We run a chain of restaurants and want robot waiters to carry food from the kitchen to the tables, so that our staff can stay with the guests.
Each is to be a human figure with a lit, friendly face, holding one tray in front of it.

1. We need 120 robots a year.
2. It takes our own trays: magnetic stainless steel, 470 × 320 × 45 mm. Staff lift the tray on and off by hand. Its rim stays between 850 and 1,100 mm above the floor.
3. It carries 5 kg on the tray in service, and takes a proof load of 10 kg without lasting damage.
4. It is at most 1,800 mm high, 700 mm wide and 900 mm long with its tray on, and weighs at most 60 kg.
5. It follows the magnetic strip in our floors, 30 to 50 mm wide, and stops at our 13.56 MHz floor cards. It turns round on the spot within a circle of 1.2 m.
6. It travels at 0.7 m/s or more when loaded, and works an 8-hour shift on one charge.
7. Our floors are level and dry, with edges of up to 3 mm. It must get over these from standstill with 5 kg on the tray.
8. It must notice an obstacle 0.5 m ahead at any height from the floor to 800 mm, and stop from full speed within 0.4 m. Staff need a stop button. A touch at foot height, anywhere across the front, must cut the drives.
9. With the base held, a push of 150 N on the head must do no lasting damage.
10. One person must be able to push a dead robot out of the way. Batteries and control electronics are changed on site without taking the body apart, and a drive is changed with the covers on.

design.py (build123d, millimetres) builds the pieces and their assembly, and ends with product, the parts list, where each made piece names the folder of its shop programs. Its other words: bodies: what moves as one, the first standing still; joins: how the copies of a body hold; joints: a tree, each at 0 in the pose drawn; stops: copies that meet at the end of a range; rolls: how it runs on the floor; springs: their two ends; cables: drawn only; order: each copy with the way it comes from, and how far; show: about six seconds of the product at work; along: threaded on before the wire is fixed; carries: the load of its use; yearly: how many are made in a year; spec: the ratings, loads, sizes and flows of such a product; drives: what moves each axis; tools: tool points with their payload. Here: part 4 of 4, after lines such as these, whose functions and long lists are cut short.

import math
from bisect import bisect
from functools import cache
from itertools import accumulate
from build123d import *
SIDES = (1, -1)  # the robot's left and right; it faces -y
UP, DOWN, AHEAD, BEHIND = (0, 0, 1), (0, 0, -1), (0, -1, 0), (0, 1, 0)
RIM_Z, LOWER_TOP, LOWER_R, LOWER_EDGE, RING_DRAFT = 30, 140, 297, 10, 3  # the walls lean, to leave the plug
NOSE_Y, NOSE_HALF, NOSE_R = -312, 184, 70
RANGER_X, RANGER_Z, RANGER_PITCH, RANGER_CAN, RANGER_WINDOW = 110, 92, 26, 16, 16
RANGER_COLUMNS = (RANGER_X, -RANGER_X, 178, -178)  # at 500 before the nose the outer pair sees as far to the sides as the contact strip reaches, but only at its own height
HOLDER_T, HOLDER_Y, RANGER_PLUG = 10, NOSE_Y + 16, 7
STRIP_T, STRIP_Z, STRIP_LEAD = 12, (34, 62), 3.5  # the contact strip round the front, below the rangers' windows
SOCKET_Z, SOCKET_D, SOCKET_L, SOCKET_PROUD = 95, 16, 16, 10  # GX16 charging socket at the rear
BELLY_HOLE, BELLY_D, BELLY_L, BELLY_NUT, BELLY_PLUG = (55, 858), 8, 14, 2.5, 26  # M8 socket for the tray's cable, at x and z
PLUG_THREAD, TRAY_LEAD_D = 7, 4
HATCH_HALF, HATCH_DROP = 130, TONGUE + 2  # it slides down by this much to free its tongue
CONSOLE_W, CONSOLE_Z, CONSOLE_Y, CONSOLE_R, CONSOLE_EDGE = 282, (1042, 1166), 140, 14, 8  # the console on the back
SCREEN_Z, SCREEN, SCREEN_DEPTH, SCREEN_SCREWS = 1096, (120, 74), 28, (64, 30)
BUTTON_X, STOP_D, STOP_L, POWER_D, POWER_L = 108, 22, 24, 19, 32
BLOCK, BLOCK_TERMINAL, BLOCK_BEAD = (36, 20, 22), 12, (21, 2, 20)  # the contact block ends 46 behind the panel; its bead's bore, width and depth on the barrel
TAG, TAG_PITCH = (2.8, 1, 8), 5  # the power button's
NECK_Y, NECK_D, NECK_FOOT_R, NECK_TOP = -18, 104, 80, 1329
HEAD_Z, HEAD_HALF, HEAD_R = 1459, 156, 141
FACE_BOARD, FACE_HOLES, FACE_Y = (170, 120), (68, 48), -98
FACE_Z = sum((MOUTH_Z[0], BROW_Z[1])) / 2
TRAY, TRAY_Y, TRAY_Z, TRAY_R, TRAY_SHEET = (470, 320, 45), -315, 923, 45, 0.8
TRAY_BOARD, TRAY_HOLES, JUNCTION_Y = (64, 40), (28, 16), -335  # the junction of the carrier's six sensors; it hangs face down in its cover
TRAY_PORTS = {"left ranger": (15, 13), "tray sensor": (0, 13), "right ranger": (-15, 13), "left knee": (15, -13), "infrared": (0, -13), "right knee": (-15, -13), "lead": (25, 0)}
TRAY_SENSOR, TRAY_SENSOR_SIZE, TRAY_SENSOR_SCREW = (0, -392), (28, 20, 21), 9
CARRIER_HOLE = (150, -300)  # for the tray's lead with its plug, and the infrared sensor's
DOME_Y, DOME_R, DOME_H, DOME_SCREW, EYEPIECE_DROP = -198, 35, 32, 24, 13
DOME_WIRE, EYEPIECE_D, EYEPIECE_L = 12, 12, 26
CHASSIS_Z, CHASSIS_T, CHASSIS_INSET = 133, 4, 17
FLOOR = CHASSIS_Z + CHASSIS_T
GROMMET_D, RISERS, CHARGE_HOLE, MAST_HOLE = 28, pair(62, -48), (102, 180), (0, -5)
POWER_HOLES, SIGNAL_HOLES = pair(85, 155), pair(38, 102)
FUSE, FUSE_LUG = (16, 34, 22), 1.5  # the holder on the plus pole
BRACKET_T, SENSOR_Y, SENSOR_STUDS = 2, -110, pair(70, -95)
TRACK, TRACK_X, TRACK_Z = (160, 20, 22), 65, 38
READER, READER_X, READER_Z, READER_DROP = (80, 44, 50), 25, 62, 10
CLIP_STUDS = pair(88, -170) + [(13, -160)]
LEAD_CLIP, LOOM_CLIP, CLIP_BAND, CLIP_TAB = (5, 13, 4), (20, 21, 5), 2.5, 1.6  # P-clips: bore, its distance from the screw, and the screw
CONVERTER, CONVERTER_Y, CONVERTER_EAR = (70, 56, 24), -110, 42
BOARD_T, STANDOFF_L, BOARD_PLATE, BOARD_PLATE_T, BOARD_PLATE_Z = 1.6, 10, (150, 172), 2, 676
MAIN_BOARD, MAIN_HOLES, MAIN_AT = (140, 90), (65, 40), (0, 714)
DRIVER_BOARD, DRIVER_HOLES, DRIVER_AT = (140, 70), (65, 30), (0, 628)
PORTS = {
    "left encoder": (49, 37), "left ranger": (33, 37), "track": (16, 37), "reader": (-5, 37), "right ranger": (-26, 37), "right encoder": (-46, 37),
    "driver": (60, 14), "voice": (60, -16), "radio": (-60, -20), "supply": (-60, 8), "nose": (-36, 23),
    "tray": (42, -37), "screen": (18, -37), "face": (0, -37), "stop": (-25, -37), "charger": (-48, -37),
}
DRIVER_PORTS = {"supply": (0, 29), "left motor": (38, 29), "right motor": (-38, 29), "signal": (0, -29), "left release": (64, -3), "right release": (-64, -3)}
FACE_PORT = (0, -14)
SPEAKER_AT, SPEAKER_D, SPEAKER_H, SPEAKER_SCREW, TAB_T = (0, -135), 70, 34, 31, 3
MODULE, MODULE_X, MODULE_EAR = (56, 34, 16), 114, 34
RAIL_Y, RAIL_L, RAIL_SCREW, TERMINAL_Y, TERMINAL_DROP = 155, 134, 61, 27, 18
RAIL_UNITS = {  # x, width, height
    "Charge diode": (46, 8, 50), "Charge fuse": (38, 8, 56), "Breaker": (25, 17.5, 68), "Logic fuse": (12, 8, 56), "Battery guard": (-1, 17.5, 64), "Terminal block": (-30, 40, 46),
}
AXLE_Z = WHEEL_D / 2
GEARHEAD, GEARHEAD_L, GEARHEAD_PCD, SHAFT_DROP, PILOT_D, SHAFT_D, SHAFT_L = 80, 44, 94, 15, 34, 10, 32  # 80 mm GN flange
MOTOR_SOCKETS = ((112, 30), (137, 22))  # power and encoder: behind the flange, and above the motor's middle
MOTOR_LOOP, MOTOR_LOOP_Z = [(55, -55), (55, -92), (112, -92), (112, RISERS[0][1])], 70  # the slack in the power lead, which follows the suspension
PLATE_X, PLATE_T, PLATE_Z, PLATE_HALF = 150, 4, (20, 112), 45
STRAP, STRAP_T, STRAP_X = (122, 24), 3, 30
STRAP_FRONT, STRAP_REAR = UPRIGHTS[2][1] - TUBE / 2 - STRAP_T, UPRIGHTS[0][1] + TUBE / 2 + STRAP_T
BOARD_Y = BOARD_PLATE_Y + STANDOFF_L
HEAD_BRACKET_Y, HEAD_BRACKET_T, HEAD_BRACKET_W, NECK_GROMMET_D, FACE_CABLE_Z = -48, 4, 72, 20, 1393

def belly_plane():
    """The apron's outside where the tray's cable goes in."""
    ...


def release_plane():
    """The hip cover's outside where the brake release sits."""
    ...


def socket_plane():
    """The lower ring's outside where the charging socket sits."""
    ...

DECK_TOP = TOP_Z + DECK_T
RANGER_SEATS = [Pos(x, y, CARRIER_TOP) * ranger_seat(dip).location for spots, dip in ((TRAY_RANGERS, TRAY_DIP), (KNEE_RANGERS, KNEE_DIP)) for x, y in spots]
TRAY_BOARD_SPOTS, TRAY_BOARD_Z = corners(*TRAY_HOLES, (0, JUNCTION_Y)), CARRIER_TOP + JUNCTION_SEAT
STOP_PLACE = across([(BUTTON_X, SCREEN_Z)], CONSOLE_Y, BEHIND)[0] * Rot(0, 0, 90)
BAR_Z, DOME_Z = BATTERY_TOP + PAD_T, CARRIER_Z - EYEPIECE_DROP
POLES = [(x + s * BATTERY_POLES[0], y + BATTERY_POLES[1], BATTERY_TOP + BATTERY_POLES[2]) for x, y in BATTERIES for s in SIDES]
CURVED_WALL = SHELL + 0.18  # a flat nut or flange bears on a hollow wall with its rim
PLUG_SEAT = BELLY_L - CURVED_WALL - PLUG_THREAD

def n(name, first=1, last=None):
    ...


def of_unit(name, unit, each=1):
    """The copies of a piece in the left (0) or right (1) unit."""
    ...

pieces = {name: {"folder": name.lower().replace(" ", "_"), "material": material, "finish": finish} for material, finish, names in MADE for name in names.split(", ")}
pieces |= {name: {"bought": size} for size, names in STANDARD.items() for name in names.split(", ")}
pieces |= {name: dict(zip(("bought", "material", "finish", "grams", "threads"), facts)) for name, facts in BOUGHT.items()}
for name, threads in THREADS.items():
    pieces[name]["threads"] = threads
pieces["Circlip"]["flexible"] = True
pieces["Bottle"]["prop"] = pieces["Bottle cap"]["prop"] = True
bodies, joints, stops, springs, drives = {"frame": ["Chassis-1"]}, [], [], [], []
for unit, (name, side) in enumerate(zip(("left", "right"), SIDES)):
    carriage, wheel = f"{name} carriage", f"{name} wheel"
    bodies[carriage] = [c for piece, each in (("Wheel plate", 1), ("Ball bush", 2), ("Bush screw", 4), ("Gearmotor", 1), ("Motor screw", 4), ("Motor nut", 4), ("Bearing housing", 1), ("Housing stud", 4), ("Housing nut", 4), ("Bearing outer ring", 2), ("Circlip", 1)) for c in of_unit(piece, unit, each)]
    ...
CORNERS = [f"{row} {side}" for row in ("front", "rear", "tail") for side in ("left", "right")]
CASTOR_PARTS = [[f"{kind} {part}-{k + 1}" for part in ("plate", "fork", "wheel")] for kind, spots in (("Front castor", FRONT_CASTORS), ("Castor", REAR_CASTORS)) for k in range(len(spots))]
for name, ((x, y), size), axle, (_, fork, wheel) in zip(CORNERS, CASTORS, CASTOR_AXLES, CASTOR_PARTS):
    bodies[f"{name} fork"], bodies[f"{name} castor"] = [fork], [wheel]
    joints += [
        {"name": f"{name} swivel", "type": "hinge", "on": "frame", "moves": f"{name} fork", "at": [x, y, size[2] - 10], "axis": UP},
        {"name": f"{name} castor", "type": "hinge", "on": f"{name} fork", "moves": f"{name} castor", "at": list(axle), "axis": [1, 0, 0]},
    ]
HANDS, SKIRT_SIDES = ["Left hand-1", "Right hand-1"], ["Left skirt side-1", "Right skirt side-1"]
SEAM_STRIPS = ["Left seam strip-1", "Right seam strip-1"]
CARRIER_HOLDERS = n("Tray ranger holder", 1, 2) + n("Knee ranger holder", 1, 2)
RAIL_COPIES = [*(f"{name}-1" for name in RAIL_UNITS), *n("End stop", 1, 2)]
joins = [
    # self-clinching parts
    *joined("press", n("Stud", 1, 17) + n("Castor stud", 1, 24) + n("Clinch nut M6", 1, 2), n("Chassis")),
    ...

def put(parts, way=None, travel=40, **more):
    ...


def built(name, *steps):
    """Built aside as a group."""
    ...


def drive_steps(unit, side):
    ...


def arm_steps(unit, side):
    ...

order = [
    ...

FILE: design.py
    built("floor sensors", put("Sensor bracket-1"), put("Track sensor-1", AHEAD), put(n("Sensor screw", 1, 2), BEHIND), put("Card reader-1", BEHIND), put(n("Sensor screw", 3, 4), AHEAD)),
    put("@floor sensors", DOWN, 140),
    *[step for k in range(1, 5) for step in (built(f"ranger {k}", put(n("Base ranger holder", k)), put(n("Ranger", k), BEHIND)), put(f"@ranger {k}", DOWN, 140))],
    put(n("Lead clip", 1, 3), DOWN, 140), put(n("Stud nut", 1, 13), DOWN, 140),
    *drive_steps(0, 1), *drive_steps(1, -1),
    put(n("Front castor post", 1, 8) + n("Castor post", 1, 16), DOWN, 120),
    *[put(parts, DOWN, 110) for parts in CASTOR_PARTS], put(n("Castor screw", 1, 24), DOWN, 110),
    put(n("Pillar", 1, 4), UP), put(n("Pillar screw", 1, 4), DOWN, 160),
    built(
        "top deck",
        put("Top deck-1"), put(n("Clinch nut M4", 1, 10), DOWN, 15), put(n("Deck grommet", 1, 4), UP, 15),
        put(["Speaker-1", "Voice module-1", "Radio receiver-1", "Rail-1"], UP), put(n("Deck screw", 1, 10), UP, 50), *[put(copy, UP) for copy in RAIL_COPIES],
    ),
    put("@top deck", UP),
    built("board plate", put("Board plate-1"), put(n("Standoff", 1, 8), AHEAD, 20)),
    built("mast", put("Mast foot-1"), put(n("Upright", 1, 4), UP), put("Mast top-1", UP), put(n("Mast strap", 1, 2), BEHIND, 100), put("@board plate", BEHIND, 100), put(n("Mast strap", 3, 4), AHEAD, 100)),
    put("@mast", UP, 90), put(n("Pillar nut", 1, 4), UP),
    put("Lower ring-1", UP, 1200), put(n("Stud nut", 16, 17), UP), put("Contact strip-1", AHEAD, 60),
    put("Charging socket-1", socket_plane().z_dir), put("Socket nut-1", -socket_plane().z_dir, 20),
    built("hatch bracket", put("Hatch bracket-1"), put(n("Clinch nut M4", 11, 12), AHEAD)),
    built("apron", put("Apron-1"), put("Belly socket-1", -belly_plane().z_dir, 30), put("Belly nut-1", belly_plane().z_dir, 20)),
    built("hip cover", put("Hip cover-1"), put("Release button-1", release_plane().z_dir), put("Release button nut-1", -release_plane().z_dir), put("Release contacts-1", -release_plane().z_dir)),
    built(
        "skirt",
        put("Upper ring-1"), put("@hatch bracket", UP), put(n("Ring screw", 1, 8), UP), put(n("Ring post", 1, 8), DOWN, 150),
        put(SKIRT_SIDES[0], (1, 0, 0), 200), put(SKIRT_SIDES[1], (-1, 0, 0), 200), put("@apron", AHEAD, 300), put("@hip cover", BEHIND, 300),
        put("Waist foam-1", in_place="wound"),
    ),
    put("@skirt", UP, 1100), put(n("Post nut", 1, 8), DOWN, 140),
    put(n("Main board") + n("Driver board"), BEHIND, 200), put(n("Board screw", 1, 8), BEHIND, 200),  # through the hatch
    built("yoke", put("Yoke plate-1"), put("Neck post-1", UP), put("Neck plate-1", UP), put("Shoulder beam-1", BEHIND, 70), put(n("Shoulder lug", 1, 2), AHEAD, 90)),
    put("@yoke", UP), put(n("Yoke screw", 1, 4), UP, 60),
    put(n("Back post", 1, 4), BEHIND, 100), put("Loom clip-1", AHEAD, 130), put(n("Post nut", 9, 12), AHEAD, 130),
    built("chest", put("Chest-1"), put("Chest mount-1", BEHIND, 180), put(SEAM_STRIPS, BEHIND), put(n("Insert M4", 1, 4), BEHIND, 90)),
    put("@chest", AHEAD, 200), put(n("Cleat screw", 1, 4), BEHIND, 180),
    *arm_steps(0, 1), *arm_steps(1, -1),
    put(n("Spacer", 1, 4), DOWN, 80),
    *[built(holder, put(holder), put(of_unit("Insert M3", 5 + k, 2), DOWN, 15), put(n("Ranger", 5 + k), -Plane(seat).z_dir)) for k, (holder, seat) in enumerate(zip(CARRIER_HOLDERS, RANGER_SEATS))],
    built("junction", put("Junction cover-1"), put(n("Insert M3", 19, 24), DOWN, 30), put("Tray board-1", DOWN), put(n("Board screw", 13, 16), DOWN)),
    built("dome", put("Sensor dome-1"), put(n("Insert M3", 25, 26), UP, 15), put("Infrared sensor-1", AHEAD)),
    built(
        "carrier",
        put("Carrier-1"), put(n("Tray stay", 1, 2), UP), put(n("Bearer", 1, 2), DOWN), put(n("Tray post", 1, 4) + ["Tray sensor-1"], UP), *[put(f"@{holder}", UP) for holder in CARRIER_HOLDERS], put("@junction", UP),
        put(n("Tray post screw", 1, 4) + n("Carrier screw", 1, 12), DOWN, 50), put("@dome", DOWN), put(n("Carrier screw", 13, 14) + n("Tray magnet", 1, 4), UP),
    ),
    put("@carrier", path=[[0, 0, -8], [0, -300, 0]]), put(n("Bearer bolt", 1, 4), DOWN, 50), put("Tray plug-1", belly_plane().z_dir, 12),
    built("neck", put("Neck-1"), put("Collar-1", DOWN)), put("@neck", UP, 110),
    built("head bracket", put("Head bracket-1"), put("Neck grommet-1", UP, 15), put("Neck grommet-2", AHEAD, 15)),
    put("@head bracket", UP), put(n("Neck screw", 1, 4), UP), put(n("Head post", 1, 2), BEHIND), put(n("Post nut", 13, 14), AHEAD),
    *[built(f"cleat {k}", put(n("Head cleat", k)), put(n("Insert M4", 3 + 2 * k, 4 + 2 * k), BEHIND, 60)) for k in (1, 2)],
    built("face light", put("Light guide-1"), put(n("Insert M3", 7, 10), BEHIND, 20), put("Face board-1", BEHIND), put(n("Board screw", 9, 12), BEHIND)),
    built(
        "face",
        put("Face shell-1"), put("Visor-1", BEHIND, 150), put("Face mask-1", BEHIND, 150), put("@face light", BEHIND, 150), put("@cleat 1", BEHIND, 110), put("@cleat 2", BEHIND, 110), put("Ear-1", (1, 0, 0)), put("Ear-2", (-1, 0, 0)),
    ),
    put("@face", AHEAD, 180), put(n("Cleat screw", 5, 8), BEHIND, 180), put("Head back-1", BEHIND, 150), put(n("Cover screw", 7, 8), BEHIND),
    built(
        "console",
        put("Console-1"), put(n("Insert M4", 13, 16), AHEAD, 60), put(["Touch screen-1", "Stop button-1", "Power button-1"], BEHIND, 50),
        put(n("Screen screw", 1, 4) + ["Stop button nut-1", "Power button nut-1"], AHEAD, 110), put("Stop contacts-1", AHEAD, 110),
    ),
    built("back", put("Back-1"), put("@console", BEHIND, 80), put(n("Console screw", 1, 4), AHEAD, 110)),
    put("@back", BEHIND, 200),
    put(n("Battery", 1, 2), path=[[0, 0, 150], [0, 320, 0]]),  # through the hatch, as they are changed
    built("battery bar", put("Battery bar-1"), put("Battery pad-1", DOWN, 10)), put("@battery bar", path=[[0, 0, 25], [0, 260, 0]]), put(n("Battery nut", 1, 2), UP),
    put("Fuse holder-1", UP), put(n("Pole screw", 1, 4), UP),
    built("hatch", put("Hatch-1"), put("Hatch tongue-1", AHEAD)),
    put("@hatch", path=[[0, 0.45 * HATCH_DROP, -0.95 * HATCH_DROP], [0, 200, 0]]), put(n("Cover screw", 1, 6), BEHIND, 80),
    built("tray", put("Tray-1"), put(n("Return key", 1, 2), UP)), put("@tray", path=[[0, 0, 3], [0, -350, 0]]),
    built("bottle", put("Bottle-1"), put("Bottle cap-1", UP)), put("@bottle", path=[[0, 0, 60], [0, -260, 0]]),
]


def cable(d, colour, *points, starts_on="frame"):
    """Straight runs between the points, with bends of four diameters."""
    spots = [Vector(*p) for p in points]
    runs = [b - a for a, b in zip(spots, spots[1:])]
    through = [(spots[0], runs[0])]
    for k, (corner, before, after) in enumerate(zip(spots[1:], runs, runs[1:]), 1):
        room = min(before.length / (1 + (k > 1)), after.length / (1 + (k < len(runs) - 1)))
        back = min(4 * d * math.tan(math.radians(before.get_angle(after)) / 2), room)
        through += [(corner - before.normalized() * back, before), (corner + after.normalized() * back, after)]
    through.append((spots[-1], runs[-1]))
    through = [stop for stop, last in zip(through, [None, *through]) if not last or (stop[0] - last[0]).length > 1.5]
    return {"d": d, "finish": f"{colour} rubber", "through": [[starts_on if k == 0 else "frame", [round(v, 2) for v in p], [round(v, 3) for v in way.normalized()]] for k, (p, way) in enumerate(through)]}


def twin(d, colour, *points):
    """Two cores side by side, one to each terminal."""
    return [cable(d, colour, *[(x + s * 0.6 * d, y, z) for x, y, z in points]) for s in SIDES]


def lane(hole, k, *heights):
    """Points in the middle of a grommet (0), or in one of six places round it."""
    return [(hole[0] + 6.5 * bool(k) * math.cos(k * math.pi / 3), hole[1] + 6.5 * bool(k) * math.sin(k * math.pi / 3), z) for z in heights]


def rising(spot, z):
    return [spot, (*spot[:2], z)]


def landing(z, spot):
    return rising(spot, z)[::-1]


def on_board(centre, spot, y):
    """From y to a socket on one of the boards."""
    x, z = centre[0] + spot[0], centre[1] - spot[1]
    return [(x, y, z), (x, BOARD_Y + BOARD_T, z)]


def to_port(name, y=SIGNAL_HOLES[0][1]):
    return on_board(MAIN_AT, PORTS[name], y)


def to_driver(name, y=SIGNAL_HOLES[0][1]):
    return on_board(DRIVER_AT, DRIVER_PORTS[name], y)


def from_port(name, y=90):
    return to_port(name, y)[::-1]


def terminal(unit, row, shift=0):
    """A screw terminal in the front (-1) or rear (1) shoulder of a unit on the rail."""
    x, _, high = RAIL_UNITS[unit]
    return (x + shift, RAIL_Y + row * TERMINAL_Y, DECK_TOP + high - TERMINAL_DROP)


def pole(name, row, shift=0):
    """A way of the terminal block."""
    return terminal("Terminal block", row, {"battery": 16, "24 V": 8, "switched": 0, "0 V": -12}[name] + shift)


def jumper(d, colour, start, z, end):
    return cable(d, colour, *rising(start, z), *landing(z, end))


def from_below(side, k, z, over):
    """Up before the batteries, back above the room that they are lifted in, and through the top deck."""
    return [*lane(RISERS[side], k, z, over), *lane(SIGNAL_HOLES[side], k, over, DECK_TOP + 35)]


def to_console(k, shift, end):
    """Through the clip, on in a service loop that lets the back be plugged up before it goes on, and straight onto a terminal."""
    x, y, high, low = math.copysign(85 + shift, end[0]), 70 - shift, 1035 + shift, 940 - shift
    return [*lane(LOOM, k, 850, high), (x, 0, high), (x, 0, low), (x, y, low), (x, y, end[2]), (end[0], y, end[2]), end]


def to_power_button(k, tag):
    return to_console(k, 4 * tag, (-BUTTON_X, CONSOLE_Y - POWER_L - TAG[2], SCREEN_Z + tag * TAG_PITCH))


def block_terminal(place, side, reach=0):
    """A terminal of a button's contact block, or a point that far behind it."""
    return tuple((place * Pos(side * BLOCK_TERMINAL, 0, -STOP_L - BLOCK[2] - reach)).position)


def from_ranger(seat, y):
    """From the plug of a ranger on the carrier, back to y."""
    plug = (seat * Pos(0, 0, -BOARD_T - RANGER_PLUG)).position
    return [tuple(plug), (plug.X, y, plug.Z)]


def to_junction(name, x=None, y=None):
    """Level into a socket of the tray board, from that x or y."""
    socket = (TRAY_PORTS[name][0], JUNCTION_Y - TRAY_PORTS[name][1], JUNCTION_Z)
    return [(x or socket[0], y or socket[1], JUNCTION_Z), socket]


def through_the_carrier(shift, z):
    return [(CARRIER_HOLE[0] + shift, CARRIER_HOLE[1] - shift, height) for height in (z, JUNCTION_Z)]


def behind_the_boards(start, x):
    return [*rising(start, 620), (x, 112, 680), (x, 112, 780)]


def from_socket(k, drop, z):
    """A core from the charging socket, up through the chassis."""
    start = socket_plane().from_local_coords((0, drop, -SOCKET_L))
    return [tuple(start), (0, CHARGE_HOLE[1], start.Z), *lane(CHARGE_HOLE, k, start.Z + 8, z)]


def belly(reach):
    return tuple(belly_plane().offset(reach).origin)


LOOM = (STRAP_X - LOOM_CLIP[1], STRAP_REAR - STRAP_T - LOOM_CLIP[0] / 2 - CLIP_BAND)
LEAD_X, LEAD_Z = CLIP_STUDS[0][0] - LEAD_CLIP[1], CHASSIS_Z - LEAD_CLIP[0] / 2 - CLIP_BAND
BASE_PLUG_Y = HOLDER_Y + HOLDER_T / 2 + BOARD_T + RANGER_PLUG / 2  # an angled plug, whose lead leaves sideways, clear of the castor
DOME_OUT, JUNCTION_Z = DOME_Y + DOME_WIRE, TRAY_BOARD_Z - BOARD_T - 2
CONVERTER_BACK = (CONVERTER_Y + CONVERTER[1] / 2, FLOOR + CONVERTER[2] / 2)
LUGS = [(x, y - 5, z) for x, y, z in POLES]
FUSE_OUT = (POLES[0][0], POLES[0][1] - 36, POLES[0][2] + FUSE[2])

# Rails
#   24 V battery, 10 A: two 12 V 24 Ah blocks in series > fuse on the plus pole > terminal block > breaker > terminal block; single cores of 1.5 mm2.
#   24 V charge, 3 A, from an outside charger: socket > diode, which leaves the socket dead > fuse 4 A > terminal block, ahead of the breaker. There is no mains on board.
#   24 V drives, 6 A peak: terminal block > driver board, 2 x 1.5 mm2. No relay switches this rail onto the board's capacitors.
#   24 V logic, 1.5 A: terminal block > fuse 2 A > battery guard > power button > terminal block > converter, 0.75 mm2; a third core is the return of the button's lamp.
#   12 V, 3 A: converter > main board "supply" > track sensor, card reader, screen, voice module, face board, and by stop button and contact strip the bridges' gates and the relays. Its third core lets the board watch the battery, and stop work at 22.5 V.
#   5 V, 1 A: regulator on the main board > controller, encoders, rangers, tray sensors, radio.
#   The 0 V pole takes six of its eight ways: battery, socket, driver board, converter, battery guard and lamp.
# Loads and inputs, each by the cable from the main board's socket of that name; no two sockets there take the same plug
#   Wheel motors: a bridge each on the driver board, steered by "driver". The bridges cut each pulse off at 2.9 A, in braking too, when the current goes back into the battery; a fault line runs to the controller.
#   Hall encoders: "left encoder", "right encoder". Nose rangers: "left ranger", "right ranger"; the outer one shares its neighbour's lead, and has an echo core of its own there. Floor: "track", "reader".
#   Tray board: "tray", to the socket in the apron, whose plug's lead ends in the board's socket "lead". Both tray rangers, both knee rangers, the infrared sensor and the sensor that tells
#     whether the tray is in place each have a socket and a lead of their own there. A guest sends the robot back with a return key.
#   Contact strip: "nose". A window comparator on the main board holds a relay in only while it reads the 8.2 kohm at the strip's end.
#   Stop button, "stop", and that relay are in series. Opening either turns off both bridges and drops the relays on the driver board; the logic stays on, and waits for a restart.
#     The controller drops them too when an encoder falls behind its set speed for 0.2 s, so the robot does not push on against what it touches higher up.
#   Brake: one relay lays each motor on 3.9 ohm, which draws 3 A at full speed, as much as the bridge brakes with. About 0.4 s later a second one shorts the resistor, which so takes one stop's 9 J and no lasting load.
#     That stops the loaded robot in about 0.25 m, and then resists with 65 N at 0.2 m/s. There is no holding brake: the floor must be level.
#     Before each start the controller pulses the bridges with the relays off, and finds a welded contact by the voltage behind it; at each halt it drops them at a creep, and finds an open brake by the encoders.
#   Brake release: "left release" and "right release" on the driver board. While it is held, it opens both brake circuits, with or without power, and the robot wheels freely.
#   Charger: "charger", to the socket's third pole, which the charger's plug ties to 0 V; the controller then keeps the relays off.
#   Screen: "screen". Face board: "face". Remote: "radio". Loudspeaker: voice module, on "voice".
# Each bundle is tied above and below its grommets; the ties, the lugs and the plugs on the boards are not drawn
cables = [
    jumper(3, "red", LUGS[1], 335, LUGS[2]),
    cable(3, "red", *rising(FUSE_OUT, 375), *lane(POWER_HOLES[0], 3, 440, 610), *landing(610, pole("battery", 1))),
    cable(3, "black", *rising(LUGS[3], 360), *lane(POWER_HOLES[1], 1, 440, 580), *landing(580, pole("0 V", 1, -5))),
    jumper(3, "red", pole("battery", -1, 2), 605, terminal("Breaker", -1, -4)),
    jumper(3, "red", terminal("Breaker", 1), 616, pole("24 V", 1, 2)),
    jumper(2, "red", pole("24 V", 1, -2), 598, terminal("Logic fuse", 1)),
    jumper(2, "red", terminal("Logic fuse", -1), 592, terminal("Battery guard", -1, -5)),
    jumper(2, "black", terminal("Battery guard", 1, -5), 592, pole("0 V", 1, 5)),
    cable(3, "red", *from_socket(1, 0, 300), *lane(POWER_HOLES[0], 1, 440, 590), *landing(590, terminal("Charge diode", 1))),
    jumper(3, "red", terminal("Charge diode", -1), 598, terminal("Charge fuse", 1)),
    jumper(3, "red", terminal("Charge fuse", -1), 622, pole("battery", -1, -2)),
    cable(3, "black", *from_socket(6, 4, 300), *lane(POWER_HOLES[0], 6, 440, 630), *landing(630, pole("0 V", 1))),
    cable(2, "white", *from_socket(0, -4, 300), (92, 135, 440), (92, 135, 500), *lane(SIGNAL_HOLES[1], 2, 500, DECK_TOP + 35), *to_port("charger")),
    cable(2.5, "red", *behind_the_boards(terminal("Battery guard", -1, 5), 4), *to_power_button(2, 1)),
    cable(2.5, "red", *behind_the_boards(pole("switched", -1, 2), 0), *to_power_button(3, 0)),
    cable(2, "black", *behind_the_boards(pole("0 V", -1, 6), -4), *to_power_button(4, -1)),
    *[cable(2, "yellow", *[(x + 1.25 * s, y, z) for x, y, z in from_port("stop")], (-20, 90, 800), *to_console(k, 5 * s, block_terminal(STOP_PLACE, s))) for k, s in zip((1, 6), SIDES)],
    cable(4, "grey", *from_port("screen"), (18, 90, 800), *to_console(0, 0, (8, CONSOLE_Y - SCREEN_DEPTH, SCREEN_Z))),
    cable(STRIP_LEAD, "yellow", (0, NOSE_Y + 1.5, sum(STRIP_Z) / 2), *rising((0, -285, sum(STRIP_Z) / 2), LEAD_Z), (0, -142, LEAD_Z), (0, -122, 109), (0, -92, 109), *from_below(0, 4, 109, 498), *to_port("nose", 108)),
    cable(3.5, "grey", *from_port("face"), (0, 90, 800), *lane(LOOM, 5, 850, 1070), (0, NECK_Y, 1145), (0, NECK_Y, FACE_CABLE_Z), (0, -68, FACE_CABLE_Z), (0, -68, FACE_Z + FACE_PORT[1]), (0, FACE_Y + BOARD_T, FACE_Z + FACE_PORT[1])),
    cable(5, "grey", *rising(pole("24 V", -1), 645), (0, 90, 645), *to_driver("supply", 90)),
    cable(4, "white", *from_port("driver", 88), *to_driver("signal", 88)),
    cable(4, "grey", *rising(pole("switched", -1, -2), 590), *lane(POWER_HOLES[1], 5, 590, 485), (-20, -55, 485), (-20, -55, CONVERTER_BACK[1]), (-20, *CONVERTER_BACK)),
    cable(4, "grey", (20, *CONVERTER_BACK), (20, -55, CONVERTER_BACK[1]), (20, -55, 195), *from_below(1, 1, 260, 478), *to_port("supply")),
    cable(4, "blue", *rising((30, SENSOR_Y - TRACK[2] / 2, TRACK_Z + TRACK[1] / 2), 101), (30, -85, 101), *from_below(0, 3, 101, 492), *to_port("track")),
    cable(4, "blue", *rising((-20, SENSOR_Y + BRACKET_T + READER[2] / 2, READER_Z - READER_DROP + READER[1] / 2), 108), *from_below(1, 6, 108, 492), *to_port("reader")),
    *[cable(3.5, "grey", *from_port(name), *landing(to_port(name)[0][2] - 60, (s * MODULE_X, 15, DECK_TOP + MODULE[2]))) for name, s in (("voice", 1), ("radio", -1))],
    *twin(2, "red", *rising((MODULE_X, -22, DECK_TOP + MODULE[2]), 585), *landing(585, (*SPEAKER_AT, DECK_TOP + SPEAKER_H))),
    cable(4, "black", *from_port("tray"), (42, 90, 790), (25, 10, 820), (25, -70, 830), belly(-45), belly(-CURVED_WALL - 12)),
    cable(TRAY_LEAD_D, "black", belly(PLUG_SEAT + PLUG_THREAD), belly(PLUG_SEAT + BELLY_PLUG + 22), (105, -190, 848), (150, -235, 848), *through_the_carrier(2.5, 862), *to_junction("lead", x=110)),
    cable(4, "black", (0, DOME_Y - DOME_R + EYEPIECE_L, DOME_Z), (0, DOME_OUT, DOME_Z), (40, DOME_OUT, DOME_Z), (56, -203, 858), (128, -240, 858), *through_the_carrier(-2.5, 868), *to_junction("infrared", y=-297)),
    cable(3, "black", *to_junction("tray sensor", y=TRAY_SENSOR[1] + TRAY_SENSOR_SIZE[1] / 2)),
]
for unit, (name, side) in enumerate(zip(("left", "right"), SIDES)):
    power, encoder = [(side * (PLATE_X - back), -7, AXLE_Z + SHAFT_DROP + rise + 3) for back, rise in MOTOR_SOCKETS]
    knee, release = from_ranger(RANGER_SEATS[unit + 2], -192), [block_terminal(release_plane().location, side, reach) for reach in (0, 13)]
    cables += [
        cable(5, "black", power, (power[0], -26, power[2]), *[(side * x, y, MOTOR_LOOP_Z) for x, y in MOTOR_LOOP], *from_below(unit, 6 - 3 * unit, MOTOR_LOOP_Z, 485), *to_driver(f"{name} motor"), starts_on=f"{name} carriage"),
        cable(3.5, "blue", encoder, (encoder[0], -48, encoder[2]), *from_below(unit, 0, encoder[2], 474), *to_port(f"{name} encoder"), starts_on=f"{name} carriage"),
        cable(3.5, "blue", (side * (RANGER_COLUMNS[2] - 3), BASE_PLUG_Y, RANGER_Z), (side * (RANGER_X + 3), BASE_PLUG_Y, RANGER_Z)),
        cable(3.5, "blue", (side * (RANGER_X - 3), BASE_PLUG_Y, RANGER_Z), (side * LEAD_X, BASE_PLUG_Y, RANGER_Z), (side * LEAD_X, -215, LEAD_Z), (side * LEAD_X, -145, LEAD_Z), (side * 100, -125, 114), (side * 100, -95, 114), *from_below(unit, 5 - unit, 114, 480), *to_port(f"{name} ranger")),
        cable(3, "black", *from_ranger(RANGER_SEATS[unit], -372), *to_junction(f"{name} ranger", y=-372)),
        cable(3, "black", *knee, (side * 15, *knee[-1][1:]), (side * 15, -296, knee[-1][2] - 3), *to_junction(f"{name} knee", y=-309)),
        cable(4, "yellow", *release, (side * 64, *release[-1][1:]), (side * 64, 112, 770), *to_driver(f"{name} release", 112)),
    ]

product = {
    "name": "Restaurant waiter robot",
    "yearly": 120,
    "pieces": pieces,
    "bodies": bodies,
    "joins": joins,
    "joints": joints,
    "stops": stops,
    "springs": springs,
    "drives": drives,
    "rolls": {"along": AHEAD, "wheels": [["left wheel", "Tyre-1"], ["right wheel", "Tyre-2"], *([f"{name} castor", parts[-1]] for name, parts in zip(CORNERS, CASTOR_PARTS))]},
    "tools": [{"on": "Tray-1", "at": [0, TRAY_Y, TRAY_Z], "payload_kg": 5}],
    "carries": [{"on": ["Tray-1"], "newtons": 49}],
    "cables": cables,
    "order": order,
    "show": [
        {"light": True, "seconds": 0.5},
        {"move": {"roll": 700}, "seconds": 2.5},
        {"move": {"left suspension": 4, "right suspension": 4}, "seconds": 0.4},
        {"move": {"left suspension": 0, "right suspension": 0}, "seconds": 0.4},
        {"move": {f"{name} swivel": 180 for name in CORNERS}, "seconds": 0.7},
        {"move": {"roll": 0}, "seconds": 2},
    ],
    "spec": {
        "grams": 49000,
        "size": [2 * (LOWER_R + STRIP_T), None, HEAD_Z + HEAD_R],
        "volts": 24, "watts": 60, "run_hours": 8,  # 60 W under way, and about 30 W over a shift, which takes under half of the charge
        "loads": [  # for strength, with the base held: the tray's proof load, and a hand's push on the head
            {"on": "Tray-1", "newtons": 98, "way": DOWN, "at": [0, TRAY_Y, TRAY_Z]},
            {"on": "Head bracket-1", "newtons": 150, "way": BEHIND, "at": [0, HEAD_BRACKET_Y, HEAD_Z]},
        ],
    },
}
